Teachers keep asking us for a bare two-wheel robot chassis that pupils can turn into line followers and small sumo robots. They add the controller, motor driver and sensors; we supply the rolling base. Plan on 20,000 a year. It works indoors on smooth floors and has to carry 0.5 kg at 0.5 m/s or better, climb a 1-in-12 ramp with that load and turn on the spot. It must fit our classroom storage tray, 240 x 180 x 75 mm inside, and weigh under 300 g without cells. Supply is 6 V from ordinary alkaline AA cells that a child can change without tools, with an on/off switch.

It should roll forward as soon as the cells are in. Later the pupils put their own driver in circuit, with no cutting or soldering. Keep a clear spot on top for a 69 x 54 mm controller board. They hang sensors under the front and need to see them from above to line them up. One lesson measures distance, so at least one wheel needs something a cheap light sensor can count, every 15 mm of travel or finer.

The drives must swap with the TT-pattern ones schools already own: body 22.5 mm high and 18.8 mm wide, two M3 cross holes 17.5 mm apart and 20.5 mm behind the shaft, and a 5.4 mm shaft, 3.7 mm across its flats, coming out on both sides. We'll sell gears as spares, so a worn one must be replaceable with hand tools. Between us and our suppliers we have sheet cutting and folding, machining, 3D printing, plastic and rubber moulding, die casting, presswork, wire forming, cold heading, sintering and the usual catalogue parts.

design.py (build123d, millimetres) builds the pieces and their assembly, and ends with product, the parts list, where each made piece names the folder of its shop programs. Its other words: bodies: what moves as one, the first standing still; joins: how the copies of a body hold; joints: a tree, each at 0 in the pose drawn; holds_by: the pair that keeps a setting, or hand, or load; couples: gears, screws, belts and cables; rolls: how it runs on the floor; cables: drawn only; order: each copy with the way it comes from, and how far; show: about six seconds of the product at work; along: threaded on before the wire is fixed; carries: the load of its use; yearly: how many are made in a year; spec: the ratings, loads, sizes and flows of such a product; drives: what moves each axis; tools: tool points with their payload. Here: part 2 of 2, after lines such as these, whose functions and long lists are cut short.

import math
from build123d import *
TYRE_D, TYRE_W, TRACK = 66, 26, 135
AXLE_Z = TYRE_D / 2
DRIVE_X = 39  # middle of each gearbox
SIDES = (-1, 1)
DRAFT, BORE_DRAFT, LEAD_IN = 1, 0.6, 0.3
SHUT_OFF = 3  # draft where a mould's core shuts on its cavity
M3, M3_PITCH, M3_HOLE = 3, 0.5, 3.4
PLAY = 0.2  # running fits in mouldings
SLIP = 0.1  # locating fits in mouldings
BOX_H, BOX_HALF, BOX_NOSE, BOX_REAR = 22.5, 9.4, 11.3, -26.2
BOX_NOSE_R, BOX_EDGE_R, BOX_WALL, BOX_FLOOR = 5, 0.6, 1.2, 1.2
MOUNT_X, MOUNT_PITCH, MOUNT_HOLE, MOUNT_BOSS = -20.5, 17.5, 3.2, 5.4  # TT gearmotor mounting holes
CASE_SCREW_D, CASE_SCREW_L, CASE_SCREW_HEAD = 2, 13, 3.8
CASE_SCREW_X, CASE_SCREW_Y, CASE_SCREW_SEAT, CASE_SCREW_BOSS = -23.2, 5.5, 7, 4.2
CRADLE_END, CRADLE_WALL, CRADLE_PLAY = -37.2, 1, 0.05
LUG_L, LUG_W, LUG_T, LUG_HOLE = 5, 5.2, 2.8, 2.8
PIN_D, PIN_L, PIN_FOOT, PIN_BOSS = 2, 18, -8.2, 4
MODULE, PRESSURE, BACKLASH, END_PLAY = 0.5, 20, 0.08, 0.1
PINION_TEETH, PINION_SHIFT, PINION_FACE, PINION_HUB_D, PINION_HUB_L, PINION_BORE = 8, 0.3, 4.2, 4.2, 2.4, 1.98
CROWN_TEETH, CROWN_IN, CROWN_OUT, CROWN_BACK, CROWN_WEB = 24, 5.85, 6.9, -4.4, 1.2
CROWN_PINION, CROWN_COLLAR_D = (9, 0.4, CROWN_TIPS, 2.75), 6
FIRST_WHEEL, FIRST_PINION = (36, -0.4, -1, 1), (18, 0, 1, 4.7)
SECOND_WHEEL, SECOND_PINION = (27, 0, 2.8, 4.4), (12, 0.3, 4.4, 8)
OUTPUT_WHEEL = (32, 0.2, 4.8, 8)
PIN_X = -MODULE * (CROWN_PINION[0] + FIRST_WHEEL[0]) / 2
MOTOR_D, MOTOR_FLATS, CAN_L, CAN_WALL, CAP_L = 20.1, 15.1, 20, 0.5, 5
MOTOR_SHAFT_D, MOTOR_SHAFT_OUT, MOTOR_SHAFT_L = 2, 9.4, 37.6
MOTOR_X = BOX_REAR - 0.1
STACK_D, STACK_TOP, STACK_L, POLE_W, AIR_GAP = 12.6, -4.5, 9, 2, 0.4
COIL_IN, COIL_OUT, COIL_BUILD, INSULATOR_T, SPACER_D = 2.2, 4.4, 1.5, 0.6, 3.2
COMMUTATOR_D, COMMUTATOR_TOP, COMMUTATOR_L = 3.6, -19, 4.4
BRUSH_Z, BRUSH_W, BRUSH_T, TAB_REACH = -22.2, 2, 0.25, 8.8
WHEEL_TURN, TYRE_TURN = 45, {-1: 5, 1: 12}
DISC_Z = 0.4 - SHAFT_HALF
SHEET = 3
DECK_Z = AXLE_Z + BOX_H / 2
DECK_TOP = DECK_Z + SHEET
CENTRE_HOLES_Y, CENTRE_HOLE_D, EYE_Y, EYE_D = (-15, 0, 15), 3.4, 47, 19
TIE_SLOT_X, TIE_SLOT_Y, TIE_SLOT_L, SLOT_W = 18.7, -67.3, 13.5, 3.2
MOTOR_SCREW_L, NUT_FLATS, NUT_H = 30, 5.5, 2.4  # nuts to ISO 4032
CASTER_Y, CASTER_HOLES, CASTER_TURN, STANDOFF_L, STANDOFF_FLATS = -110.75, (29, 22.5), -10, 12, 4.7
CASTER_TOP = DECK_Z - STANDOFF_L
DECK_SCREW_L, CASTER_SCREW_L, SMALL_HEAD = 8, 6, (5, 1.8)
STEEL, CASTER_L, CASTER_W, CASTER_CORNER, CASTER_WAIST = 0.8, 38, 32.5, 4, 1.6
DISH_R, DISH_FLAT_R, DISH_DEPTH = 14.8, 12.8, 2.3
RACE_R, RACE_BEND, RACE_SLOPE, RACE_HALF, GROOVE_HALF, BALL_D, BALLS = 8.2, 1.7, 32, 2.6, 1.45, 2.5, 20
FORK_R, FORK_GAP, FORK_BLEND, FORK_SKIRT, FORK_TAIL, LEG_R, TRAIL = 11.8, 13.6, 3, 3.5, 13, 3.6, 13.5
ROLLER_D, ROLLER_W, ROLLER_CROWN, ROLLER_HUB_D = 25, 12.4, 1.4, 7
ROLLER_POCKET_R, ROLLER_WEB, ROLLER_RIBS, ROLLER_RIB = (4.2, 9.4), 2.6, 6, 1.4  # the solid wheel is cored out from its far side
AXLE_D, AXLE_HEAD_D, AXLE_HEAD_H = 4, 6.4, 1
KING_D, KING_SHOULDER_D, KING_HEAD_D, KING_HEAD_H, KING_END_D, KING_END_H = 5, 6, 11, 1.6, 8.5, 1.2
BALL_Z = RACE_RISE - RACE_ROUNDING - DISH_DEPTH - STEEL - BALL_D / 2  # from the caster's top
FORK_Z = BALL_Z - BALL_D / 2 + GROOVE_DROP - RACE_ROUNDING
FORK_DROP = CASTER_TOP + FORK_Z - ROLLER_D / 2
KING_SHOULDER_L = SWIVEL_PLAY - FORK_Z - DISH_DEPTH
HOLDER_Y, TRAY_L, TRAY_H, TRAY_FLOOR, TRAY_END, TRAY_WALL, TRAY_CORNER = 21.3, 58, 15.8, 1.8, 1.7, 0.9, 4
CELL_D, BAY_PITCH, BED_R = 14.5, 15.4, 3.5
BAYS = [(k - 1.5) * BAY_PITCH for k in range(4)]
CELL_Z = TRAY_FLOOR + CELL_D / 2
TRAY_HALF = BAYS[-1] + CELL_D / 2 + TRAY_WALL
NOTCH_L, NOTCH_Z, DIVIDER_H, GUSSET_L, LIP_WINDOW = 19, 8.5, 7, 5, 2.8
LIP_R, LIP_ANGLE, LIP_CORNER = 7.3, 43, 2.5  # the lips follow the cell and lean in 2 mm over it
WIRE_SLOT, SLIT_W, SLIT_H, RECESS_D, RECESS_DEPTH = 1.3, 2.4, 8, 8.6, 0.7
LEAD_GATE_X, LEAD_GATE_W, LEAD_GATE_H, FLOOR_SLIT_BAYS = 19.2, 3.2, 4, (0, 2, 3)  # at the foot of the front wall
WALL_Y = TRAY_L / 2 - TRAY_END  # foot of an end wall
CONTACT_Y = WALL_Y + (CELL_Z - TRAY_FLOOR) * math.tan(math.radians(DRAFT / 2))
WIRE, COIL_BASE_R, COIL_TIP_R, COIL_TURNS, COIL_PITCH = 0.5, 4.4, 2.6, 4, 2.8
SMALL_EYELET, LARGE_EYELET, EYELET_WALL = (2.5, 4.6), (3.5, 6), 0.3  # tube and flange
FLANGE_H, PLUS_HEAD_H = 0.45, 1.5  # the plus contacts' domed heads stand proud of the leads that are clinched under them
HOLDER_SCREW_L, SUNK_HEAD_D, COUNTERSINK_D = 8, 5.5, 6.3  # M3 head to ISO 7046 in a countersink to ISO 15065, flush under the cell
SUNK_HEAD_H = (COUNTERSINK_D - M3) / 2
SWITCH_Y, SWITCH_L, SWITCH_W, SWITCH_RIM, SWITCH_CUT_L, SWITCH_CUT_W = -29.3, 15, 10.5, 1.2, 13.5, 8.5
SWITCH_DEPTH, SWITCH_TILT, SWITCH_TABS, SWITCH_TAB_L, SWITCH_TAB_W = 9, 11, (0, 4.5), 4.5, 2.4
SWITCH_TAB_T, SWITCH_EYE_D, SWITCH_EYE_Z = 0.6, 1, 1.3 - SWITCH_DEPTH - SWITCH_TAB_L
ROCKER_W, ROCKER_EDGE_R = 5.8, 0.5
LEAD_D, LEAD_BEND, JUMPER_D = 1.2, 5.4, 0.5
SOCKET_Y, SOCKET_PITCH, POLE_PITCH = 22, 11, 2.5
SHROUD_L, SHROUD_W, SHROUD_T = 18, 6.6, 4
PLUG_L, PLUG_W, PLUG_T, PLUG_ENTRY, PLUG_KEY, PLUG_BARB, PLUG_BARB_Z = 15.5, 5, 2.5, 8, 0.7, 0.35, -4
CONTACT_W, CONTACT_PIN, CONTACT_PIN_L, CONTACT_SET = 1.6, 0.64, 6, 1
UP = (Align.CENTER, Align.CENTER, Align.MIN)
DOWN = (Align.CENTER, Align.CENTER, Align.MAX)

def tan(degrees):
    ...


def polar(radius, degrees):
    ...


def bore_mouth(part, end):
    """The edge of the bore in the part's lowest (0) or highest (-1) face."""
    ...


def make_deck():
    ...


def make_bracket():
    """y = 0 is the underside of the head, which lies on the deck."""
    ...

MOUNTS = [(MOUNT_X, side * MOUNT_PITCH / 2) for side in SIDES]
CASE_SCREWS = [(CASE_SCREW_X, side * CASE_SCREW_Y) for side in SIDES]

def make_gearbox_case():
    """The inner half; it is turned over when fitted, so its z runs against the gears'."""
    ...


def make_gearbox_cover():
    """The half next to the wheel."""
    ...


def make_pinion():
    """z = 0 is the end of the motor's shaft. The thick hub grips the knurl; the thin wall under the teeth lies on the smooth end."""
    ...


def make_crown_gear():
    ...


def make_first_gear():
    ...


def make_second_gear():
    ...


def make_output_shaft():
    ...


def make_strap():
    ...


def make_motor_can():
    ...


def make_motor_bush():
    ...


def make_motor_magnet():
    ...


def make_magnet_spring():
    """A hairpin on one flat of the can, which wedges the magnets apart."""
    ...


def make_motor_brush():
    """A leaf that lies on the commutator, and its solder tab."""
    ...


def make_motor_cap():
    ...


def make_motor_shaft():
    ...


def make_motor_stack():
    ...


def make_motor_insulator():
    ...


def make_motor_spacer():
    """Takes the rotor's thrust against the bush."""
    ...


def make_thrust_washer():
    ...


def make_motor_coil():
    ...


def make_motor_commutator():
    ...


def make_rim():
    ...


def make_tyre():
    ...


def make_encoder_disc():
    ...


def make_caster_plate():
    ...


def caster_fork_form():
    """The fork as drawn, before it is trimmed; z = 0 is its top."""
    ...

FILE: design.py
def make_caster_fork():
    form = caster_fork_form()
    front, rear = (Vector(-TRAIL, -FORK_DROP) + Vector(polar(LEG_R, angle)) for angle in (-40, 168))
    with BuildPart() as fork:
        with BuildSketch(Plane.YZ):
            with BuildLine():
                Polyline(rear, (-FORK_TAIL, 1), (FORK_R + 1, 1), (FORK_R + 1, -FORK_SKIRT), (0, -1.7 * FORK_SKIRT), front)
                ThreePointArc(front, (-TRAIL, -FORK_DROP - LEG_R), rear)
            make_face()
            with Locations((-TRAIL, -FORK_DROP)):
                Circle((AXLE_D + END_PLAY) / 2, mode=Mode.SUBTRACT)
        extrude(amount=FORK_R + 1, both=True)
        add(form, mode=Mode.INTERSECT)
        Cylinder((KING_SHOULDER_D + PLAY) / 2, 4 * STEEL, mode=Mode.SUBTRACT)
    return fork.part


def make_king_rivet():
    """As set; z = 0 is the shoulder, under the caster's plate."""
    with BuildPart() as rivet:
        with Locations((0, 0, -KING_SHOULDER_L)):
            Cylinder(KING_HEAD_D / 2, KING_HEAD_H, align=DOWN)
        fillet(rivet.edges().group_by(Axis.Z)[0], 0.6)
        Cylinder(KING_SHOULDER_D / 2, KING_SHOULDER_L, align=DOWN)
        Cylinder(KING_D / 2, STEEL, align=UP)
        with Locations((0, 0, STEEL)):
            Cylinder(KING_END_D / 2, KING_END_H, align=UP)
        fillet(rivet.edges().group_by(Axis.Z)[-1], 0.9)
    return rivet.part


def make_caster_wheel():
    radius, side, hub, bore = ROLLER_D / 2, ROLLER_W / 2, FORK_GAP / 2 - PLAY, (AXLE_D + PLAY) / 2
    with BuildPart() as pockets:
        with BuildSketch(Plane.XY.offset(-side)):
            Circle(ROLLER_POCKET_R[1])
            Circle(ROLLER_POCKET_R[0], mode=Mode.SUBTRACT)
            with PolarLocations(radius / 2, ROLLER_RIBS):
                Rectangle(radius, ROLLER_RIB, mode=Mode.SUBTRACT)
        extrude(amount=ROLLER_W - ROLLER_WEB, taper=DRAFT)
    with BuildPart() as wheel:
        with BuildSketch(Plane.XZ) as section:
            with BuildLine():
                ThreePointArc((radius - ROLLER_CROWN, -side), (radius, 0), (radius - ROLLER_CROWN, side))
                edge = [(radius - ROLLER_CROWN, side), (ROLLER_HUB_D / 2 + 0.4, side), (ROLLER_HUB_D / 2, hub), (bore + LEAD_IN, hub), (bore + hub * tan(BORE_DRAFT), hub - LEAD_IN)]
                Polyline(*edge, (bore, 0), *[(r, -z) for r, z in edge[::-1]])
            make_face()
            fillet([v for v in section.vertices() if abs(v.X - edge[0][0]) < 0.01], 0.8)
        revolve(axis=Axis.Z)
        add(pockets.part, mode=Mode.SUBTRACT)
    return wheel.part


def make_axle_rivet():
    """Semi-tubular rivet, as set; its rolled end faces +z."""
    half = FORK_GAP / 2 + STEEL
    with BuildPart() as rivet:
        Cylinder(AXLE_D / 2, 2 * half)
        for turn in (0, 180):
            with Locations(Rot(turn, 0, 0) * Pos(0, 0, half)):
                Cylinder(AXLE_HEAD_D / 2, AXLE_HEAD_H, align=UP)
        with Locations((0, 0, half + AXLE_HEAD_H)):
            Cylinder(AXLE_D / 2 - 0.6, 3, align=DOWN, mode=Mode.SUBTRACT)
        ends = rivet.edges().group_by(Axis.Z)
        fillet(ends[0] + ends[-1], 0.8)
    return rivet.part


def make_ball():
    with BuildPart() as ball:
        Sphere(BALL_D / 2)
    return ball.part


# ================================================================ cell holder

LIP_CENTRE = BAYS[-1] + CELL_D / 2 - LIP_R
LIP_WINDOW_X = BAYS[-1] + CELL_D / 2 + CELL_Z * tan(DRAFT) - LIP_WINDOW
LIP_END = WALL_Y - WIRE_SLOT
SLITS = [(-BAY_PITCH, 1), (BAY_PITCH, 1), (0, -1)]  # x, and which end wall
CONTACT_HOLES = {1: (3, LARGE_EYELET[0], SMALL_EYELET[0], SMALL_EYELET[0]), -1: (SMALL_EYELET[0], 1.8, LARGE_EYELET[0], SMALL_EYELET[0])}


def lip_side():
    """The lips seen from the side, with the finger notch between them."""
    top, foot = CELL_Z + polar(LIP_R + TRAY_WALL, LIP_ANGLE)[1] + SLIP, CELL_Z * tan(SHUT_OFF)
    with BuildSketch(Plane.YZ) as side:
        Polygon((NOTCH_L / 2 - foot, 0), (LIP_END + foot, 0), (LIP_END, CELL_Z), (LIP_END - 0.5, top), (NOTCH_L / 2 + 2, top), (NOTCH_L / 2, CELL_Z), align=None)
        fillet(side.vertices().group_by(Axis.Y)[-1].sort_by(Axis.X)[0], LIP_CORNER)
        mirror(about=Plane.YZ)
    return side.sketch


def make_cell_tray():
    radius, lean, side = CELL_D / 2, CELL_Z * tan(DRAFT), lip_side()
    with BuildSketch() as bay:
        Polygon((lean - radius, TRAY_FLOOR), (radius - lean, TRAY_FLOOR), (radius + lean / 2, TRAY_H), (-radius - lean / 2, TRAY_H), align=None)
        fillet(bay.vertices().group_by(Axis.Y)[0], BED_R)
    with BuildSketch() as lip:
        with BuildLine():
            inner = CenterArc((LIP_CENTRE, CELL_Z), LIP_R, 0, LIP_ANGLE)
            outer = CenterArc((LIP_CENTRE, CELL_Z), LIP_R + TRAY_WALL, 0, LIP_ANGLE)
            Line(inner @ 1, outer @ 1)
            Polyline(inner @ 0, (BAYS[-1] + radius + lean, 0), (TRAY_HALF + lean, 0), outer @ 0)
        make_face()
        mirror(about=Plane.YZ)
    with BuildPart() as lips:  # they hold the outer cells in
        with BuildSketch(Plane.XZ):
            add(lip.sketch)
        extrude(amount=WALL_Y, both=True)
        extrude(side, amount=TRAY_L, both=True, mode=Mode.INTERSECT)
    with BuildPart() as windows:  # under the lips, and wider toward the underside
        with GridLocations(2 * LIP_WINDOW_X + LIP_WINDOW, 0, 2, 1):
            Box(LIP_WINDOW, TRAY_L, CELL_Z, align=UP)
        extrude(side, amount=TRAY_L, both=True, mode=Mode.INTERSECT)
    with BuildPart() as dividers:
        with BuildSketch(Plane.XZ):
            Rectangle(2 * BAYS[-1], TRAY_H, align=(Align.CENTER, Align.MIN))
            with Locations(*[(x, 0) for x in BAYS]):
                add(bay.sketch, mode=Mode.SUBTRACT)
        extrude(amount=WALL_Y, both=True)
        with BuildSketch(Plane.YZ):
            edge = [(LIP_END, 0), (LIP_END - 0.2, TRAY_H - 1), (LIP_END - 0.8, TRAY_H - 1), (LIP_END - GUSSET_L, DIVIDER_H)]
            Polygon(*edge, *[(-y, z) for y, z in edge[::-1]], align=None)
        extrude(amount=TRAY_L, both=True, mode=Mode.INTERSECT)
    with BuildPart() as ends:
        with BuildSketch(Plane.XZ) as wall:
            Trapezoid(2 * (TRAY_HALF + lean), TRAY_H, 90 - DRAFT, align=(Align.CENTER, Align.MIN))
            fillet(wall.vertices().group_by(Axis.Y)[-1], TRAY_CORNER)
        extrude(amount=TRAY_L / 2, both=True)
        with BuildSketch(Plane.XY.offset(TRAY_FLOOR)):
            Rectangle(2 * TRAY_L, 2 * WALL_Y)
        extrude(amount=TRAY_H, taper=-DRAFT / 2, mode=Mode.SUBTRACT)
    with BuildPart() as tray:
        with BuildSketch(Plane.XZ):  # the side walls, up to the finger notches
            Trapezoid(2 * (TRAY_HALF + lean), NOTCH_Z, 90 - DRAFT, align=(Align.CENTER, Align.MIN))
            with Locations((BAYS[0], 0), (BAYS[-1], 0)):
                add(bay.sketch, mode=Mode.SUBTRACT)
            Rectangle(2 * BAYS[-1], TRAY_H, align=(Align.CENTER, Align.MIN), mode=Mode.SUBTRACT)
        extrude(amount=WALL_Y + 0.5, both=True)
        add([ends.part, dividers.part])
        add(windows.part, mode=Mode.SUBTRACT)
        add(lips.part)
        for end in SIDES:
            for x, d in zip(BAYS, CONTACT_HOLES[end]):
                with Locations(Plane((x, end * TRAY_L / 2, CELL_Z), z_dir=(0, end, 0))):
                    CounterBoreHole((d + END_PLAY) / 2, RECESS_D / 2, RECESS_DEPTH, TRAY_END)
        for x, end in SLITS:
            with BuildSketch(Plane.XZ.offset(-end * TRAY_L / 2)):
                with Locations((x, CELL_Z - 0.5)):
                    RectangleRounded(SLIT_W, SLIT_H, 0.5)
            extrude(amount=end * TRAY_END, mode=Mode.SUBTRACT)
        with Locations((LEAD_GATE_X, WALL_Y, TRAY_FLOOR)):  # the plus lead leaves here
            Box(LEAD_GATE_W, TRAY_END, LEAD_GATE_H, align=(Align.CENTER, Align.MIN, Align.MIN), mode=Mode.SUBTRACT)
        with Locations(*[(BAYS[k], WALL_Y - WIRE_SLOT / 2, 0) for k in FLOOR_SLIT_BAYS]):
            Box(SLIT_W, WIRE_SLOT, TRAY_FLOOR, align=UP, mode=Mode.SUBTRACT)
        with Locations(*[(x, 0, TRAY_FLOOR) for x in BAYS[1:3]]):
            Hole(M3_HOLE / 2)
        with Locations(*[(x, 0, TRAY_FLOOR) for x in (BAYS[0], BAYS[-1])]):
            CounterSinkHole(M3_HOLE / 2, COUNTERSINK_D / 2, TRAY_FLOOR, 90)
    return tray.part


LINK_EYE_R, END_EYE_R = ((tube + WIRE + END_PLAY) / 2 for tube, _ in (LARGE_EYELET, SMALL_EYELET))
EYE_ARC = 270
TAIL_ANGLE = 90 - math.degrees(math.asin((COIL_BASE_R - LINK_EYE_R) / BAY_PITCH))


def cone_coil(start):
    """The coil's centre line at its free length, from that angle on its base."""
    height = COIL_TURNS * COIL_PITCH
    cone = math.atan((COIL_BASE_R - COIL_TIP_R) / height)
    with BuildLine() as coil:
        Helix(COIL_PITCH / math.cos(cone), height, COIL_BASE_R, center=(0, 0, WIRE / 2), cone_angle=-math.degrees(cone))
    return coil.line.rotate(Axis.Z, start)


def make_link_spring():
    """A minus spring whose tail runs to the eye under the next bay's plus eyelet."""
    coil = cone_coil(TAIL_ANGLE)
    with BuildPart() as spring:
        with BuildLine():
            eye = CenterArc((BAY_PITCH, 0, WIRE / 2), LINK_EYE_R, TAIL_ANGLE - EYE_ARC, EYE_ARC)
            Line(eye @ 1, coil @ 0)
            add(coil)
        with BuildSketch(Plane(eye @ 0, z_dir=eye % 0)):
            Circle(WIRE / 2)
        sweep()
    return spring.part


def make_end_spring():
    """A minus spring with an eye in its own middle, for the eyelet that takes its lead."""
    coil, turn_r = cone_coil(0), (COIL_BASE_R + END_EYE_R) / 2
    with BuildPart() as spring:
        with BuildLine():
            eye = CenterArc((0, 0, WIRE / 2), END_EYE_R, 180 - EYE_ARC, EYE_ARC)
            CenterArc((turn_r - END_EYE_R, 0, WIRE / 2), turn_r, 180, 180)
            add(coil)
        with BuildSketch(Plane(eye @ 0, z_dir=eye % 0)):
            Circle(WIRE / 2)
        sweep()
    return spring.part


def eyelet(tube, flange, under, head, petals):
    """As set: z = 0 is the inside of the end wall; under is the wire below the flange. The tube is split and spread behind the wall."""
    back = CONTACT_Y + RECESS_DEPTH - TRAY_L / 2
    with BuildPart() as part:
        with Locations((0, 0, under)):
            Cylinder(flange / 2, head, align=UP)
            Cylinder(tube / 2, under - back, align=DOWN)
        fillet(part.edges().group_by(Axis.Z)[-1], 0.6 * head)
        with Locations((0, 0, back)):
            Cylinder(flange / 2, 2 * EYELET_WALL, align=DOWN)
        Hole(tube / 2 - EYELET_WALL)
        fillet(part.edges().group_by(Axis.Z)[0] + bore_mouth(part, -1), EYELET_WALL)
        with Locations((0, 0, back)):
            with PolarLocations(tube / 2 + 0.1, petals):
                Box(flange, 3.6 / petals, 1, align=(Align.MIN, Align.CENTER, Align.MAX), mode=Mode.SUBTRACT)
    return part.part


def make_link_eyelet():
    return eyelet(*LARGE_EYELET, WIRE, FLANGE_H, petals=12)


def make_spring_eyelet():
    return eyelet(*SMALL_EYELET, WIRE, FLANGE_H, petals=6)


def make_plus_eyelet():
    return eyelet(*SMALL_EYELET, 0, PLUS_HEAD_H, petals=6)


# ================================================================ switch, connectors and fasteners

def make_switch_housing():
    end = SWITCH_CUT_L / 2 - 0.1
    with BuildPart() as housing:
        Box(SWITCH_L, SWITCH_W, SWITCH_RIM, align=UP)
        fillet(housing.edges().filter_by(Axis.Z), 0.5)
        chamfer(housing.edges().group_by(Axis.Z)[-1], 0.3)
        Box(2 * end, SWITCH_CUT_W - PLAY, SWITCH_DEPTH, align=DOWN)
        with BuildSketch(Plane.XZ):  # snap wedges
            Polygon((end, -SHEET), (end + 0.6, -SHEET), (end, 2 - SWITCH_DEPTH), align=None)
            mirror(about=Plane.YZ)
        extrude(amount=SWITCH_CUT_W / 5, both=True)
        with Locations((0, 0, -4)):
            Box(SWITCH_CUT_L - 2.3, ROCKER_W + 0.3, SWITCH_L, align=UP, mode=Mode.SUBTRACT)
        Cylinder(0.65, SWITCH_CUT_W - 0.8, rotation=(90, 0, 0), mode=Mode.SUBTRACT)
    return housing.part


def make_switch_tab():
    with BuildPart() as tab:
        with Locations((0, 0, -SWITCH_DEPTH)):
            Box(SWITCH_TAB_T, SWITCH_TAB_W, SWITCH_TAB_L, align=DOWN)
        with Locations((0, 0, SWITCH_EYE_Z)):
            Cylinder(SWITCH_EYE_D / 2, SWITCH_TAB_W, rotation=(0, 90, 0), mode=Mode.SUBTRACT)
    return tab.part


def make_switch_rocker():
    radius, top = SWITCH_CUT_L / 2 - 1.3, SWITCH_RIM + 1
    with BuildPart() as rocker:
        with BuildSketch(Plane.XZ) as side:
            Circle(radius)
            Polygon((0, top), (-radius, top + 0.7), (-radius, -2), (radius, -2), (radius, top + 0.7), align=None, mode=Mode.INTERSECT)
            fillet(side.vertices().group_by(Axis.Y)[-1], ROCKER_EDGE_R)
        extrude(amount=ROCKER_W / 2, both=True)
        Cylinder(0.6, SWITCH_CUT_W - 0.9, rotation=(90, 0, 0))
    return rocker.part


def plug_section(grow):
    """Two cut corners key the plug."""
    with BuildSketch() as section:
        Rectangle(PLUG_W + 2 * grow, PLUG_T + 2 * grow)
        chamfer(section.vertices().group_by(Axis.Y)[0], PLUG_KEY)
    return section.sketch


def make_lead_socket():
    """The shroud round two pins; its face at -y is stuck to the deck."""
    room = plug_section(SLIP / 2)
    with BuildPart() as socket:
        Box(SHROUD_W, SHROUD_T, SHROUD_L, align=DOWN)
        extrude(room, amount=PLUG_ENTRY, dir=(0, 0, -1), mode=Mode.SUBTRACT)
        chamfer(bore_mouth(socket, -1), LEAD_IN)
        with Locations((0, SHROUD_T / 2, PLUG_BARB_Z)):  # window for the plug's barb
            Box(POLE_PITCH, SHROUD_T - PLUG_T, POLE_PITCH, align=DOWN, mode=Mode.SUBTRACT)
        with Locations(*[(side * POLE_PITCH / 2, 0, -PLUG_ENTRY) for side in SIDES]):
            Box(CONTACT_W, CONTACT_W, SHROUD_L, align=DOWN, mode=Mode.SUBTRACT)
    return socket.part


def make_socket_pin():
    with BuildPart() as pin:
        with Locations((0, 0, -PLUG_ENTRY)):
            Box(CONTACT_W, CONTACT_W, SHROUD_L - PLUG_ENTRY - CONTACT_SET, align=DOWN)
            Box(CONTACT_PIN, CONTACT_PIN, CONTACT_PIN_L, align=UP)
    return pin.part


def make_lead_plug():
    section = plug_section(0)
    with BuildPart() as plug:
        with BuildSketch(Plane.XY.offset(-PLUG_ENTRY)):
            add(section)
        extrude(amount=PLUG_L)
        with BuildSketch(Plane.YZ):  # barb, with a ramp each way
            with Locations((PLUG_T / 2, PLUG_BARB_Z)):
                Polygon((0, 0), (0, PLAY - POLE_PITCH), (PLUG_BARB, -PLUG_BARB), align=None)
        extrude(amount=POLE_PITCH / 2 - PLAY, both=True)
        with Locations((0, PLUG_T / 2, PLUG_L - PLUG_ENTRY)):  # finger grip
            Box(PLUG_W, PLUG_KEY, POLE_PITCH, align=(Align.CENTER, Align.MIN, Align.MAX))
        with Locations(*[(side * POLE_PITCH / 2, 0, -PLUG_ENTRY) for side in SIDES]):
            Box(CONTACT_PIN + PLAY, CONTACT_PIN + PLAY, CONTACT_SET, align=UP, mode=Mode.SUBTRACT)
        with Locations(*[(side * POLE_PITCH / 2, 0, CONTACT_SET - PLUG_ENTRY) for side in SIDES]):
            Box(CONTACT_W, CONTACT_W, PLUG_L, align=UP, mode=Mode.SUBTRACT)
    return plug.part


def make_plug_contact():
    with BuildPart() as contact:
        with Locations((0, 0, CONTACT_SET - PLUG_ENTRY)):
            Box(CONTACT_W, CONTACT_W, PLUG_L - 2 * CONTACT_SET, align=UP)
            Box(CONTACT_PIN, CONTACT_PIN, CONTACT_PIN_L, align=UP, mode=Mode.SUBTRACT)
    return contact.part


def cross_recess(top, span):
    with BuildPart() as recess:
        with BuildSketch(Plane.XY.offset(top)):
            Rectangle(span, span / 5)
            Rectangle(span / 5, span)
        extrude(amount=-span / 2)
        with Locations((0, 0, top)):
            Cone(span / 8, span / 2, span / 2, align=DOWN, mode=Mode.INTERSECT)
    return recess.part


def pan_screw(d, length, head_d=5.6, head_h=2.4, point=0.35):
    recess = cross_recess(head_h, 0.6 * head_d)
    with BuildPart() as screw:
        Cylinder(head_d / 2, head_h, align=UP)
        fillet(screw.edges().group_by(Axis.Z)[-1], head_h / 2)
        Cylinder(d / 2, length, align=DOWN)
        chamfer(screw.edges().group_by(Axis.Z)[0], point)
        add(recess, mode=Mode.SUBTRACT)
    return screw.part


def make_motor_screw():
    return pan_screw(M3, MOTOR_SCREW_L, *SMALL_HEAD)


def make_deck_screw():
    return pan_screw(M3, DECK_SCREW_L, *SMALL_HEAD)


def make_caster_screw():
    return pan_screw(M3, CASTER_SCREW_L, *SMALL_HEAD)


def make_case_screw():
    return pan_screw(CASE_SCREW_D, CASE_SCREW_L, CASE_SCREW_HEAD, 1.66, 0.8)


def make_holder_screw():
    recess = cross_recess(0, 3.2)
    with BuildPart() as screw:
        Cone(M3 / 2, COUNTERSINK_D / 2, SUNK_HEAD_H, align=DOWN)
        Cylinder(SUNK_HEAD_D / 2, SUNK_HEAD_H, align=DOWN, mode=Mode.INTERSECT)
        Cylinder(M3 / 2, HOLDER_SCREW_L, align=DOWN)
        chamfer(screw.edges().group_by(Axis.Z)[0], 0.35)
        add(recess, mode=Mode.SUBTRACT)
    return screw.part


def hexagon(flats, height):
    """A tapped hexagon with turned corners; two flats face +y and -y."""
    with BuildPart() as part:
        Cylinder(0.59 * flats, height, align=UP)
        chamfer(part.edges().filter_by(GeomType.CIRCLE), 0.08 * flats)
        with BuildSketch():
            RegularPolygon(flats / 2, 6, major_radius=False)
        extrude(amount=height, mode=Mode.INTERSECT)
        Hole(M3 / 2)
    return part.part


def make_nut():
    return hexagon(NUT_FLATS, NUT_H)


def make_standoff():
    return hexagon(STANDOFF_FLATS, STANDOFF_L)


def make_gear_pin():
    with BuildPart() as pin:
        Cylinder(PIN_D / 2, PIN_L, align=UP)
        chamfer(pin.edges().filter_by(GeomType.CIRCLE), 0.2)
    return pin.part


# ================================================================ places

DRIVE = {side: Location(Plane((side * DRIVE_X, 0, AXLE_Z), x_dir=(0, 1, 0), z_dir=(side, 0, 0))) for side in SIDES}
MOTOR = {side: DRIVE[side] * Location(Plane((MOTOR_X, 0, 0), x_dir=(0, -1, 0), z_dir=(1, 0, 0))) for side in SIDES}
WHEEL = {side: DRIVE[side] * Pos(0, 0, TRACK / 2 - DRIVE_X) for side in SIDES}
CASTER = Pos(0, CASTER_Y, CASTER_TOP)
FORK = CASTER * Rot(0, 0, CASTER_TURN) * Pos(0, 0, FORK_Z)
ROLLER = FORK * Pos(0, -TRAIL, -FORK_DROP) * Rot(0, 90, 0)
HOLDER = Pos(0, HOLDER_Y, DECK_TOP)
SWITCH = Pos(0, SWITCH_Y, DECK_TOP) * Rot(0, 0, -90)
CONNECTOR = {k: Pos(k * SOCKET_PITCH, SOCKET_Y, DECK_Z - SHROUD_T / 2) * Rot(-90, 0, 0) for k in (-1, 0, 1)}  # left motor, supply, right motor
POSTS = [Pos(x * CASTER_HOLES[0] / 2, y * CASTER_HOLES[1] / 2, 0) for y in SIDES for x in SIDES]
FLIP = Rot(180, 0, 0)


def contact(bay, end, toward=1, proud=0):
    """On the inside of an end wall, z into the bay, x along the wall."""
    return HOLDER * Location(Plane((BAYS[bay], end * (CONTACT_Y - proud), CELL_Z), x_dir=(toward, 0, 0), z_dir=(0, -end, 0)))


def bracket_place(side, way):
    return Location(Plane((side * DRIVE_X + way * (BOX_HALF + SHEET / 2) - SHEET / 2, MOUNT_X, DECK_TOP), x_dir=(0, 1, 0), z_dir=(1, 0, 0)))


if __name__ == "__main__":
    bracket, case, cover, strap = make_bracket(), make_gearbox_case(), make_gearbox_cover(), make_strap()
    pinion, crown, first, second, output, pin = make_pinion(), make_crown_gear(), make_first_gear(), make_second_gear(), make_output_shaft(), make_gear_pin()
    can, bush, magnet, cap, brush = make_motor_can(), make_motor_bush(), make_motor_magnet(), make_motor_cap(), make_motor_brush()
    spindle, stack, insulator, coil = make_motor_shaft(), make_motor_stack(), make_motor_insulator(), make_motor_coil()
    commutator, spacer, thrust_washer, magnet_spring = make_motor_commutator(), make_motor_spacer(), make_thrust_washer(), make_magnet_spring()
    rim, tyre, ball, standoff, nut = make_rim(), make_tyre(), make_ball(), make_standoff(), make_nut()
    case_screw, motor_screw, deck_screw, caster_screw, holder_screw = make_case_screw(), make_motor_screw(), make_deck_screw(), make_caster_screw(), make_holder_screw()
    link_spring, end_spring, link_eyelet, spring_eyelet, plus_eyelet = make_link_spring(), make_end_spring(), make_link_eyelet(), make_spring_eyelet(), make_plus_eyelet()
    switch_tab, lead_socket, socket_pin, lead_plug, plug_contact = make_switch_tab(), make_lead_socket(), make_socket_pin(), make_lead_plug(), make_plug_contact()
    assembly = Compound(children=[
        Pos(0, 0, DECK_Z) * make_deck(),  # Deck-1
        *[bracket_place(s, way * s) * bracket for s in SIDES for way in SIDES],  # Bracket
        *[DRIVE[s] * FLIP * case for s in SIDES],  # Gearbox case
        *[DRIVE[s] * cover for s in SIDES],  # Gearbox cover
        *[DRIVE[s] * Pos(x, y, CASE_SCREW_SEAT) * case_screw for s in SIDES for x, y in CASE_SCREWS],  # Case screw
        *[DRIVE[s] * Pos(PIN_X, 0, PIN_FOOT) * pin for s in SIDES],  # Gear pin
        *[DRIVE[s] * Pos(PIN_X, 0, 0) * crown for s in SIDES],  # Crown gear
        *[DRIVE[s] * first for s in SIDES],  # First gear
        *[DRIVE[s] * Pos(PIN_X, 0, 0) * second for s in SIDES],  # Second gear
        *[DRIVE[s] * Rot(0, 0, WHEEL_TURN) * output for s in SIDES],  # Output shaft
        *[MOTOR[s] * Pos(0, 0, MOTOR_SHAFT_OUT) * pinion for s in SIDES],  # Pinion
        *[MOTOR[s] * can for s in SIDES],  # Motor can
        *[MOTOR[s] * bush for s in SIDES],  # Motor bush
        *[MOTOR[s] * Rot(0, 0, turn) * magnet for s in SIDES for turn in (0, 180)],  # Motor magnet
        *[MOTOR[s] * magnet_spring for s in SIDES],  # Magnet spring
        *[MOTOR[s] * cap for s in SIDES],  # Motor cap
        *[MOTOR[s] * Pos(0, 0, BRUSH_Z) * Rot(0, turn, 0) * Pos(0, 0, -BRUSH_Z) * brush for s in SIDES for turn in (0, 180)],  # Motor brush
        *[MOTOR[s] * spindle for s in SIDES],  # Motor shaft
        *[MOTOR[s] * stack for s in SIDES],  # Motor stack
        *[MOTOR[s] * Pos(0, 0, z) * insulator for s in SIDES for z in (0, INSULATOR_T - STACK_L)],  # Motor insulator
        *[MOTOR[s] * spacer for s in SIDES],  # Motor spacer
        *[MOTOR[s] * Rot(0, 0, turn) * coil for s in SIDES for turn in (0, 120, 240)],  # Motor coil
        *[MOTOR[s] * commutator for s in SIDES],  # Motor commutator
        *[MOTOR[s] * Pos(0, 0, z) * thrust_washer for s in SIDES for z in (-CAN_WALL - END_PLAY, COMMUTATOR_TOP - COMMUTATOR_L)],  # Thrust washer
        *[DRIVE[s] * strap for s in SIDES],  # Motor strap
        *[DRIVE[s] * Pos(x, y, BOX_HALF + SHEET) * motor_screw for s in SIDES for x, y in MOUNTS],  # Motor screw
        *[DRIVE[s] * Pos(x, y, -BOX_HALF - SHEET) * FLIP * Rot(0, 0, 90) * nut for s in SIDES for x, y in MOUNTS],  # Nut
        *[WHEEL[s] * Rot(0, 0, WHEEL_TURN) * rim for s in SIDES],  # Rim
        *[WHEEL[s] * Rot(0, 0, TYRE_TURN[s]) * tyre for s in SIDES],  # Tyre
        DRIVE[1] * Pos(0, 0, DISC_Z) * Rot(0, 0, WHEEL_TURN) * make_encoder_disc(),  # Encoder disc-1
        CASTER * make_caster_plate(),  # Caster plate-1
        *[CASTER * Pos(*polar(RACE_R, 360 * k / BALLS), BALL_Z) * ball for k in range(BALLS)],  # Ball
        FORK * make_caster_fork(),  # Caster fork-1
        CASTER * Pos(0, 0, -DISH_DEPTH - STEEL) * make_king_rivet(),  # King rivet-1
        ROLLER * make_caster_wheel(),  # Caster wheel-1
        ROLLER * make_axle_rivet(),  # Axle rivet-1
        *[CASTER * post * standoff for post in POSTS],  # Standoff
        *[CASTER * post * Pos(0, 0, -STEEL) * FLIP * caster_screw for post in POSTS],  # Caster screw
        *[CASTER * post * Pos(0, 0, STANDOFF_L + SHEET) * deck_screw for post in POSTS],  # Deck screw
        HOLDER * make_cell_tray(),  # Cell tray-1
        *[contact(bay, end) * link_spring for bay, end in ((0, 1), (1, -1))],  # Link spring
        *[contact(bay, end) * link_eyelet for bay, end in ((1, 1), (2, -1))],  # Link eyelet
        *[contact(bay, end) * end_spring for bay, end in ((2, 1), (3, -1))],  # End spring
        *[contact(bay, end) * spring_eyelet for bay, end in ((2, 1), (3, -1))],  # Spring eyelet
        *[contact(bay, end) * plus_eyelet for bay, end in ((3, 1), (0, -1))],  # Plus eyelet
        *[HOLDER * Pos(x, 0, TRAY_FLOOR) * holder_screw for x in (BAYS[0], BAYS[-1])],  # Holder screw
        *[HOLDER * Pos(x, 0, -SHEET) * FLIP * nut for x in (BAYS[0], BAYS[-1])],  # Nut
        SWITCH * make_switch_housing(),  # Switch housing-1
        SWITCH * Rot(0, -SWITCH_TILT, 0) * make_switch_rocker(),  # Switch rocker-1
        *[SWITCH * Pos(x, 0, 0) * switch_tab for x in SWITCH_TABS],  # Switch tab
        *[place * lead_socket for place in CONNECTOR.values()],  # Lead socket
        *[place * Pos(pole * POLE_PITCH / 2, 0, 0) * socket_pin for place in CONNECTOR.values() for pole in SIDES],  # Socket pin
        *[place * lead_plug for place in CONNECTOR.values()],  # Lead plug
        *[place * Pos(pole * POLE_PITCH / 2, 0, 0) * plug_contact for place in CONNECTOR.values() for pole in SIDES],  # Plug contact
    ])


# ================================================================ product

HAND = {-1: "left", 1: "right"}
NUMBER = {-1: 1, 1: 2}
MOTOR_NAME = "brushed DC motor FA-130 with side tabs and a knurled shaft, 6 V, 12500 rpm, stall 1 A and 0.0036 N m"
SWITCH_NAME = "miniature rocker switch KCD11, 1-pole, 3 A, for a 3 mm panel"
SOCKET_NAME = "wire-to-wire connector, RCY pattern, keyed, 2 poles, 3 A: socket housing with crimp pins"
PLUG_NAME = "wire-to-wire connector, RCY pattern, keyed, 2 poles, 3 A: plug housing with crimp contacts"
STATOR = {"Motor can": 1, "Motor bush": 1, "Motor magnet": 2, "Magnet spring": 1, "Motor cap": 1, "Motor brush": 2}
ROTOR = {"Motor shaft": 1, "Motor stack": 1, "Motor insulator": 2, "Motor spacer": 1, "Motor coil": 3, "Motor commutator": 1, "Thrust washer": 2}


def copies(name, count):
    return [f"{name}-{k + 1}" for k in range(count)]


def of_side(side, counts):
    """The copies that belong to the drive on that side."""
    return [f"{name}-{(NUMBER[side] - 1) * count + k + 1}" for name, count in counts.items() for k in range(count)]


def one(side, name):
    return f"{name}-{NUMBER[side]}"


def point(place, x=0, y=0, z=0):
    return [round(v, 3) for v in (place * Pos(x, y, z)).position]


def way(place, x, y, z):
    return [round(b - a, 6) for a, b in zip(place.position, (place * Pos(x, y, z)).position)]


def made(folder, material, finish, **more):
    return {"folder": folder, "material": material, "finish": finish, **more}


def bought(name, material, finish, **more):
    return {"bought": name, "material": material, "finish": finish, **more}


def thread(male, start, end):
    return [{"male": male, "d": M3, "pitch": M3_PITCH, "from": [0, 0, start], "to": [0, 0, end]}]


def drive_joints(side):
    hand, forward = HAND[side], [-1, 0, 0]
    return [{"name": f"{hand} {name}", "type": "hinge", "on": "frame", "moves": f"{hand} {name}", "at": at, "axis": axis} for name, at, axis in (
        ("wheel", point(DRIVE[side]), forward),
        ("second gear", point(DRIVE[side], PIN_X, 0, SECOND_WHEEL[3]), forward),
        ("first gear", point(DRIVE[side], 0, 0, FIRST_WHEEL[3]), forward),
        ("crown gear", point(DRIVE[side], PIN_X), forward),
        ("rotor", point(MOTOR[side]), [0, 1, 0]))]

def drive_couples(side):
    """32/12 x 27/18 x 36/9 x 24/8 = 48."""
    hand = HAND[side]
    return [{"follows": f"{hand} {follows}", "drive": f"{hand} {drive}", "ratio": ratio, "between": [one(side, a), one(side, b)]} for follows, drive, ratio, a, b in (
        ("second gear", "wheel", -OUTPUT_WHEEL[0] / SECOND_PINION[0], "Second gear", "Output shaft"),
        ("first gear", "second gear", -SECOND_WHEEL[0] / FIRST_PINION[0], "First gear", "Second gear"),
        ("crown gear", "first gear", -FIRST_WHEEL[0] / CROWN_PINION[0], "Crown gear", "First gear"),
        ("rotor", "crown gear", side * CROWN_TEETH / PINION_TEETH, "Pinion", "Crown gear"))]


def drive_order(side):
    """The inner bracket hangs in its slot. One hand sets the gearmotor against it; the other brings the outer bracket on the lower screw, which then locates all three."""
    hand, out = HAND[side], [side, 0, 0]
    inner, outer = of_side(side, {"Bracket": 2})
    (lower_screw, upper_screw), (lower_nut, upper_nut) = (of_side(side, {name: 2})[::side] for name in ("Motor screw", "Nut"))
    return [
        {"group": f"{hand} motor", "steps": [
            {"put": of_side(side, STATOR | ROTOR)},
            {"put": [one(side, "Pinion")], "from": [0, 1, 0], "travel": 10}]},
        {"group": f"{hand} gearmotor", "steps": [
            {"put": [one(side, "Gearbox case")]},
            *[{"put": [one(side, name)], "from": out, "travel": 25} for name in ("Gear pin", "Crown gear", "First gear")],
            {"put": [f"@{hand} motor"], "from": out, "travel": 25},
            *[{"put": [one(side, name)], "from": out, "travel": 35} for name in ("Second gear", "Output shaft", "Gearbox cover")],
            {"put": of_side(side, {"Case screw": 2}), "from": out, "travel": 20},
            {"put": [one(side, "Motor strap")], "from": [0, -1, 0], "travel": 30},
            *[{"put": ["Encoder disc-1"], "from": [-1, 0, 0], "travel": 10}] * (side > 0)]},
        {"put": [inner], "from": [0, 0, 1], "travel": 35},
        {"put": [f"@{hand} gearmotor"], "path": [[2 * side, 0, 0], [0, 0, -40]]},
        {"group": f"{hand} clamp", "steps": [{"put": [outer]}, {"put": [lower_screw], "from": out, "travel": 35}]},
        {"put": [f"@{hand} clamp"], "from": out, "travel": 35},
        {"put": [upper_nut], "path": [[0, 0, -5], [-15 * side, 0, 0]]},  # held by its flats from below while the screw is driven
        {"put": [upper_screw], "from": out, "travel": 35},
        {"put": [lower_nut], "from": [-side, 0, 0], "travel": 8}]


def wheel_order(side):
    return [
        {"group": f"{HAND[side]} road wheel", "steps": [{"put": [one(side, "Rim")]}, {"put": [one(side, "Tyre")], "from": [side, 0, 0], "travel": 30}]},
        {"put": [f"@{HAND[side]} road wheel"], "from": [side, 0, 0], "travel": 30}]


def lead(finish, *stations, d=LEAD_D):
    return {"d": d, "finish": finish, "through": [["frame", list(at), list(heading)] for at, heading in stations]}


def motor_tab(side, upper):
    return point(MOTOR[side], (TAB_REACH - 1) * side * (-1 if upper else 1), MOTOR_FLATS / 2, BRUSH_Z)


def to_motor(side, upper):
    lane = (LUG_HOLE - LEAD_D) / 2.5 * (-1 if upper else 1)
    x, y, z = side * (DRIVE_X + 1.5 * lane), BOX_NOSE + LUG_L / 2, AXLE_Z - BOX_H / 2 - LEAD_D
    under = [((side * (DRIVE_X + end * LUG_T), y, AXLE_Z + lane), (side, 0, 0)) for end in SIDES]
    under += [((side * (DRIVE_X + LUG_T + LEAD_BEND + lane), y, AXLE_Z - LEAD_BEND), (0, 0, -1)), ((x + side * LUG_L, BOX_NOSE - BOX_NOSE_R, z), (-side, -4, 0)),
              ((x - side * 4, BOX_REAR - 4, z), (-side, -6, 0))]
    if upper:
        flat = side * (DRIVE_X - BOX_HALF - LEAD_D)
        return [*under, ((flat, CRADLE_END - 4, z + LEAD_BEND), (-side, -2, 3)), ((flat, CRADLE_END - 7, AXLE_Z + 3.6), (0, -1, 2)), (motor_tab(side, True), (2 * side, -2, 1.2))]
    return [*under, ((side * (DRIVE_X - 6.5), CRADLE_END - 7, z + 0.5), (-side, -2, 1)), (motor_tab(side, False), (0, -1, 2))]


def socket_end(k, pole):
    return point(CONNECTOR[k], pole * POLE_PITCH / 2, 0, CONTACT_SET - SHROUD_L)


def plug_end(k, pole):
    return point(CONNECTOR[k], pole * POLE_PITCH / 2, 0, PLUG_L - PLUG_ENTRY - CONTACT_SET)


def pigtail(side, pole):
    """From a motor's plug, under the holder's nut, to its nose lug."""
    (x, y, z), lane = plug_end(side, pole), pole * POLE_PITCH / 2
    return [((x, y, z), FORWARD), ((side * (SOCKET_PITCH + LEAD_BEND), y + LEAD_BEND + 1 - side * lane, z - 3), (side, 0, -0.8)),
            ((side * (BAYS[-1] + 1) - lane, HOLDER_Y + 2, AXLE_Z + lane), (side * 0.3, -1, -0.1)), *to_motor(side, pole == RED)]


RED, BLACK = SIDES  # the poles of a connector
FORWARD, BACK = (0, 1, 0), (0, -1, 0)
SWITCH_IN, SWITCH_OUT = (point(SWITCH, x, 0, SWITCH_EYE_Z) for x in SWITCH_TABS)
TRAY_FRONT = HOLDER_Y + TRAY_L / 2
JUMPER_Y, BAY_END_Y, DROP_Y = HOLDER_Y - WALL_Y + JUMPER_D / 2, HOLDER_Y + WALL_Y - WIRE_SLOT / 2, TRAY_FRONT + 3
EYELET_Z, JUMPER_Z, LEAD_Z, POLE_Z = DECK_TOP + CELL_Z, DECK_TOP + TRAY_FLOOR + JUMPER_D, DECK_Z - 2.5, DECK_Z - SHROUD_T / 2
TAIL_END_Y = SOCKET_Y - SHROUD_L
CLINCH = polar(SMALL_EYELET[1] / 2, 45)[0]  # where a lead leaves the rim of its eyelet, across and down
MINUS = (BAYS[2], TRAY_FRONT, EYELET_Z)
SPLICE = (BLACK * POLE_PITCH / 2, TAIL_END_Y - 10, POLE_Z)  # the minus lead forks here, soldered under heat-shrink sleeve, so each crimp takes one lead

product = {
    "name": "Two-wheel acrylic robot chassis",
    "yearly": 20000,
    "pieces": {
        "Deck": made("deck", "acrylic", "clear"),
        "Bracket": made("bracket", "acrylic", "clear"),
        "Gearbox case": made("gearbox_case", "ABS", "#f2d21c plastic"),
        "Gearbox cover": made("gearbox_cover", "ABS", "#f2d21c plastic"),
        "Pinion": made("pinion", "acetal (POM)", "white plastic"),
        "Crown gear": made("crown_gear", "acetal (POM)", "white plastic"),
        "First gear": made("first_gear", "acetal (POM)", "white plastic"),
        "Second gear": made("second_gear", "acetal (POM)", "white plastic"),
        "Output shaft": made("output_shaft", "acetal (POM)", "white plastic"),
        "Motor strap": made("motor_strap", "PP", "clear", flexible=True),
        "Rim": made("rim", "ABS", "#fcc90f plastic"),
        "Tyre": made("tyre", "TPE", "black rubber"),
        "Encoder disc": made("encoder_disc", "ABS", "black plastic"),
        "Caster plate": made("caster_plate", "steel DC01", "zinc steel"),
        "Caster fork": made("caster_fork", "steel DC01", "zinc steel"),
        "King rivet": made("king_rivet", "cold-heading steel C10C", "zinc steel", set=True),
        "Caster wheel": made("caster_wheel", "PP", "#eeeae0 plastic"),
        "Cell tray": made("cell_tray", "PP", "black plastic"),
        "Link spring": made("link_spring", "spring steel", "nickel", flexible=True),
        "End spring": made("end_spring", "spring steel", "nickel", flexible=True),
        "Motor can": bought(MOTOR_NAME, "steel", "zinc steel", grams=5.5),
        "Motor bush": bought(MOTOR_NAME, "sintered bronze", "bronze", grams=0.25),
        "Motor magnet": bought(MOTOR_NAME, "ferrite", "dark grey paint", grams=2.1),
        "Magnet spring": bought(MOTOR_NAME, "spring steel", "steel", grams=0.06),
        "Motor cap": bought(MOTOR_NAME, "nylon", "black plastic", grams=0.9),
        "Motor brush": bought(MOTOR_NAME, "phosphor bronze", "copper", grams=0.07),
        "Motor shaft": bought(MOTOR_NAME, "steel", "steel", grams=0.9),
        "Motor stack": bought(MOTOR_NAME, "steel", "steel", grams=3.6),
        "Motor insulator": bought(MOTOR_NAME, "nylon", "green plastic", grams=0.04),
        "Motor spacer": bought(MOTOR_NAME, "brass", "brass", grams=0.16),
        "Motor coil": bought(MOTOR_NAME, "copper", "copper", grams=0.5),
        "Motor commutator": bought(MOTOR_NAME, "copper", "copper", grams=0.3),
        "Thrust washer": bought(MOTOR_NAME, "nylon", "white plastic", grams=0.01),
        "Switch housing": bought(SWITCH_NAME, "pa66", "black plastic", grams=1.4),
        "Switch rocker": bought(SWITCH_NAME, "pa66", "black plastic", grams=0.5),
        "Switch tab": bought(SWITCH_NAME, "brass", "tin", grams=0.05),
        "Lead socket": bought(SOCKET_NAME, "pa66", "#b3261e plastic", grams=0.3),
        "Socket pin": bought(SOCKET_NAME, "brass", "tin", grams=0.07),
        "Lead plug": bought(PLUG_NAME, "pa66", "#b3261e plastic", grams=0.15),
        "Plug contact": bought(PLUG_NAME, "phosphor bronze", "tin", grams=0.07),
        "Gear pin": {"bought": "ISO2338 2x18"},
        "Ball": {"bought": "BALL 2.5"},
        "Case screw": {"bought": "TAPPING 2x13"},
        "Motor screw": bought("cross-recess pan head screw M3 x 30, small head 5 x 1.8", "steel", "nickel", grams=1.55, threads=thread(True, 0, -MOTOR_SCREW_L)),
        "Deck screw": bought("cross-recess pan head screw M3 x 8, small head 5 x 1.8", "steel", "nickel", grams=0.55, threads=thread(True, 0, -DECK_SCREW_L)),
        "Caster screw": bought("cross-recess pan head screw M3 x 6, small head 5 x 1.8", "steel", "nickel", grams=0.47, threads=thread(True, 0, -CASTER_SCREW_L)),
        "Holder screw": bought("countersunk cross-recess screw M3 x 8, ISO 7046", "steel", "zinc steel", grams=0.5, threads=thread(True, -SUNK_HEAD_H, -HOLDER_SCREW_L)),
        "Nut": {"bought": "ISO4032 M3"},
        "Standoff": bought("hexagon standoff M3 x 12, female-female, 4.7 across flats, brass", "brass", "brass", grams=1.3,
                           threads=thread(False, 0, STANDOFF_L / 2) + thread(False, STANDOFF_L, STANDOFF_L / 2)),
        "Axle rivet": bought("semi-tubular rivet 4 x 18, steel", "steel", "zinc steel", grams=1.8, set=True),
        "Link eyelet": bought("tubular rivet 3.5 x 0.3 x 3.5, DIN 7340, brass", "brass", "brass", grams=0.2, set=True),
        "Spring eyelet": bought("tubular rivet 2.5 x 0.3 x 3, DIN 7340, brass", "brass", "brass", grams=0.12, set=True),
        "Plus eyelet": bought("hollow contact rivet 2.5 x 2.5 with a domed head 4.6 x 1.5, brass", "brass", "brass", grams=0.22, set=True),
    },
    "bodies": {
        "frame": ["Deck-1"],
        **{f"{HAND[s]} wheel": [one(s, name) for name in ("Output shaft", "Rim", "Tyre")] + ["Encoder disc-1"] * (s > 0) for s in SIDES},
        **{f"{HAND[s]} {name.lower()}": [one(s, name)] for s in SIDES for name in ("Second gear", "First gear", "Crown gear")},
        **{f"{HAND[s]} rotor": of_side(s, ROTOR) + [one(s, "Pinion")] for s in SIDES},
        "caster fork": ["Caster fork-1", "Axle rivet-1"],
        "caster wheel": ["Caster wheel-1"],
        "rocker": ["Switch rocker-1"],
    },
    "joins": [
        *[[one(s, a), one(s, b), how] for s in SIDES for a, b, how in (
            ("Pinion", "Motor shaft", "press"), ("Rim", "Output shaft", "press"),
            ("Tyre", "Rim", "snap"),  # stretched over the flanges, it grips the seat by its own tension
            ("Motor strap", "Gearbox case", "snap"), ("Motor strap", "Gearbox cover", "snap"))],
        ["Encoder disc-1", "Output shaft-2", "press"],
        ["King rivet-1", "Caster plate-1", "stake"],
        ["Axle rivet-1", "Caster fork-1", "stake"],
        *[[eye, "Cell tray-1", "stake"] for name in ("Link eyelet", "Spring eyelet", "Plus eyelet") for eye in copies(name, 2)],
        *[[f"{spring}-{k}", f"{eye}-{k}", "stake"] for spring, eye in (("Link spring", "Link eyelet"), ("End spring", "Spring eyelet")) for k in (1, 2)],
        ["Switch housing-1", "Deck-1", "snap"],
        *[[socket, "Deck-1", "glue"] for socket in copies("Lead socket", 3)],  # acrylic transfer tape
        *[[plug, socket, "snap"] for plug, socket in zip(copies("Lead plug", 3), copies("Lead socket", 3))],
    ],
    "joints": [
        *drive_joints(-1), *drive_joints(1),
        {"name": "swivel", "type": "hinge", "on": "frame", "moves": "caster fork", "at": point(FORK), "axis": [0, 0, 1]},
        {"name": "caster wheel", "type": "hinge", "on": "caster fork", "moves": "caster wheel", "at": point(ROLLER), "axis": way(FORK, -1, 0, 0)},
        {"name": "rocker", "type": "hinge", "on": "frame", "moves": "rocker", "at": point(SWITCH), "axis": way(SWITCH, 0, 1, 0), "range": [0, 2 * SWITCH_TILT],
         "holds_by": ["Switch housing-1", "Switch rocker-1"]},
    ],
    "couples": drive_couples(-1) + drive_couples(1),
    # Through 48:1 and four meshes of 90%, the motor's 0.0007 N m of best efficiency give 0.022 N m at 200 rpm and 0.3 A.
    # Cells, contact springs and leads leave one stalled motor 0.82 A, which gives 0.09 N m.
    "drives": [{"joint": f"{HAND[s]} wheel", "by": [one(s, "Motor can"), one(s, "Motor shaft")], "rated": 0.022, "peak": 0.09, "speed": 1200} for s in SIDES],
    "tools": [{"on": "Deck-1", "at": [0, TIE_SLOT_Y, DECK_TOP], "payload_kg": 0.5}],
    "carries": [{"on": ["Deck-1"], "newtons": 5}],
    "rolls": {"along": [0, 1, 0], "wheels": [["left wheel", "Tyre-1"], ["right wheel", "Tyre-2"], ["caster wheel", "Caster wheel-1"]]},
    # One rail: 6 V from four AA cells in series, which the buyer fits; 0.6 A at rated load, 1.5 A with both motors stalled; leads of 26 AWG.
    # Holder: its own plug, in the middle socket. Rocker switch (3 A, the only stop): in the plus lead from there to the two outer sockets.
    # Each motor: its own plug, red to the upper tab and black to the lower; the left one lies turned over, so both roll forward as plugged.
    # To steer and reverse, the motors are unplugged: the buyer's two-channel H-bridge plugs into an outer socket, and each motor into a lead from one channel.
    # The kit has no driver, brake, sensor or fuse: a motor bears a stall for seconds only, and the buyer's driver limits its current.
    # Holder, switch and gearmotors are each wired on the bench; the plug passes the deck's eye, the sockets the switch's opening.
    "cables": [
        lead("copper", ((BAYS[0] + CLINCH, JUMPER_Y, EYELET_Z - CLINCH), (1, 0, -1)), ((BAYS[0] + 10, JUMPER_Y, JUMPER_Z), (1, 0, 0)), ((BAYS[3] - 10, JUMPER_Y, JUMPER_Z), (1, 0, 0)),
             ((BAYS[3] - CLINCH, JUMPER_Y, EYELET_Z - CLINCH), (1, 0, 1)), d=JUMPER_D),  # enamelled wire that links the outer bays, clinched under both eyelets
        lead("red pvc", ((BAYS[3] - CLINCH, BAY_END_Y, EYELET_Z - CLINCH), (-0.3, 0, -1)), ((LEAD_GATE_X - 0.6, TRAY_FRONT, DECK_TOP + TRAY_FLOOR + 0.7), (-0.4, 1, -0.4)),
             ((BAYS[2], TRAY_FRONT + 8, DECK_TOP + 3), (-1, -0.2, 0)),
             ((0, DROP_Y, DECK_Z), (-0.3, 0, -1)), ((RED * POLE_PITCH / 2, EYE_Y - 2, POLE_Z - 3), BACK), (plug_end(0, RED), BACK)),  # holder to its plug
        lead("black pvc", (MINUS, FORWARD), ((BAYS[2] - 2, DROP_Y + 2, EYELET_Z - LEAD_BEND), (-0.4, 0, -1)), ((4, DROP_Y, DECK_Z), (0.1, -0.2, -1)), ((14, 51, LEAD_Z - 3), (1, -0.3, 0.1)),
             ((30, 43, LEAD_Z), (1, -0.2, 0)), ((40.7, 34, LEAD_Z), BACK), ((33, 17, LEAD_Z - 1), (-1, -0.5, -0.1)), ((18, 18, LEAD_Z - 4), (-1, 0.4, -0.3)),
             ((3, SOCKET_Y + 8, POLE_Z - 9), (-0.2, 1, 0)), ((BLACK * POLE_PITCH / 2, SOCKET_Y + 12, POLE_Z - 4.5), (0, 0, 1)), (plug_end(0, BLACK), BACK)),  # holder to its plug
        lead("red pvc", (socket_end(0, RED), BACK), ((RED * POLE_PITCH / 2, TAIL_END_Y - 6, POLE_Z - 3.5), (0, -1, -0.8)), (SWITCH_IN, BACK)),  # middle socket to the switch
        *[lead("red pvc", (SWITCH_OUT, (s, 0, 0)), ((s * LEAD_BEND, SWITCH_Y + 1, SWITCH_OUT[2]), FORWARD),
               ((s * SOCKET_PITCH + RED * POLE_PITCH / 2, TAIL_END_Y - 6, POLE_Z - 3.5), (0, 1, 0.8)), (socket_end(s, RED), FORWARD)) for s in SIDES],  # switch to the outer sockets
        lead("black pvc", (socket_end(0, BLACK), BACK), (SPLICE, BACK)),  # minus, from the middle socket to the splice
        *[lead("black pvc", (SPLICE, BACK), (((s * SOCKET_PITCH + BLACK * POLE_PITCH) / 2, SPLICE[1] - LEAD_BEND, POLE_Z), (s, 0, 0)),
               ((s * SOCKET_PITCH + SPLICE[0], *SPLICE[1:]), FORWARD), (socket_end(s, BLACK), FORWARD)) for s in SIDES],  # splice to the outer sockets
        *[lead(finish, *pigtail(s, pole)) for s in SIDES for pole, finish in ((RED, "red pvc"), (BLACK, "black pvc"))],  # each motor's two leads
    ],
    "order": [
        {"put": ["Deck-1"]},
        *drive_order(-1), *drive_order(1),
        {"group": "caster", "steps": [
            {"put": ["Caster fork-1"]},
            *[{"put": copies("Ball", BALLS)[k::2], "from": [0, 0, 1], "travel": 10} for k in (0, 1)],
            {"put": ["Caster plate-1"], "from": [0, 0, 1], "travel": 10},
            {"put": ["King rivet-1"], "from": [0, 0, -1], "travel": 30},
            {"put": ["Caster wheel-1"], "from": [0, 0, -1], "travel": 25},
            {"put": ["Axle rivet-1"], "from": way(FORK, -1, 0, 0), "travel": 25},
            {"put": copies("Standoff", 4), "from": [0, 0, 1], "travel": 10},
            {"put": copies("Caster screw", 4), "from": [0, 0, -1], "travel": 10}]},
        {"put": ["@caster"], "from": [0, 0, -1], "travel": 20},
        {"put": copies("Deck screw", 4), "from": [0, 0, 1], "travel": 12},
        {"group": "holder", "steps": [
            {"put": ["Cell tray-1"]},
            {"put": copies("Link spring", 2) + copies("End spring", 2), "from": [0, 0, 1], "travel": 20},
            *[{"put": [f"{name}-{k}" for name in ("Link eyelet", "Spring eyelet", "Plus eyelet")], "from": [0, toward, 0], "travel": 15} for k, toward in ((1, -1), (2, 1))]]},
        {"put": ["@holder"], "from": [0, 0, 1], "travel": 20},
        {"put": copies("Holder screw", 2), "from": [0, 0, 1], "travel": 25},
        {"put": ["Nut-5", "Nut-6"], "from": [0, 0, -1], "travel": 8},
        {"put": ["Switch housing-1", "Switch rocker-1", *copies("Switch tab", 2)], "from": [0, 0, 1], "travel": 20},
        {"put": copies("Lead socket", 3) + copies("Socket pin", 6), "from": [0, 0, -1], "travel": 10},
        {"put": copies("Lead plug", 3) + copies("Plug contact", 6), "from": [0, 1, 0], "travel": 12},
        *wheel_order(-1), *wheel_order(1),
    ],
    "show": [
        {"move": {"rocker": 2 * SWITCH_TILT}, "seconds": 0.5},
        {"move": {"roll": 210, "swivel": -CASTER_TURN}, "seconds": 2.2},
        {"move": {"roll": 150, "swivel": -180 - CASTER_TURN}, "seconds": 1.2},
        {"move": {"roll": -60}, "seconds": 1.8},
        {"move": {"rocker": 0}, "seconds": 0.5},
    ],
    "spec": {"size": [TRACK + TYRE_W, None, TYRE_D], "grams": 265, "volts": 6},
}
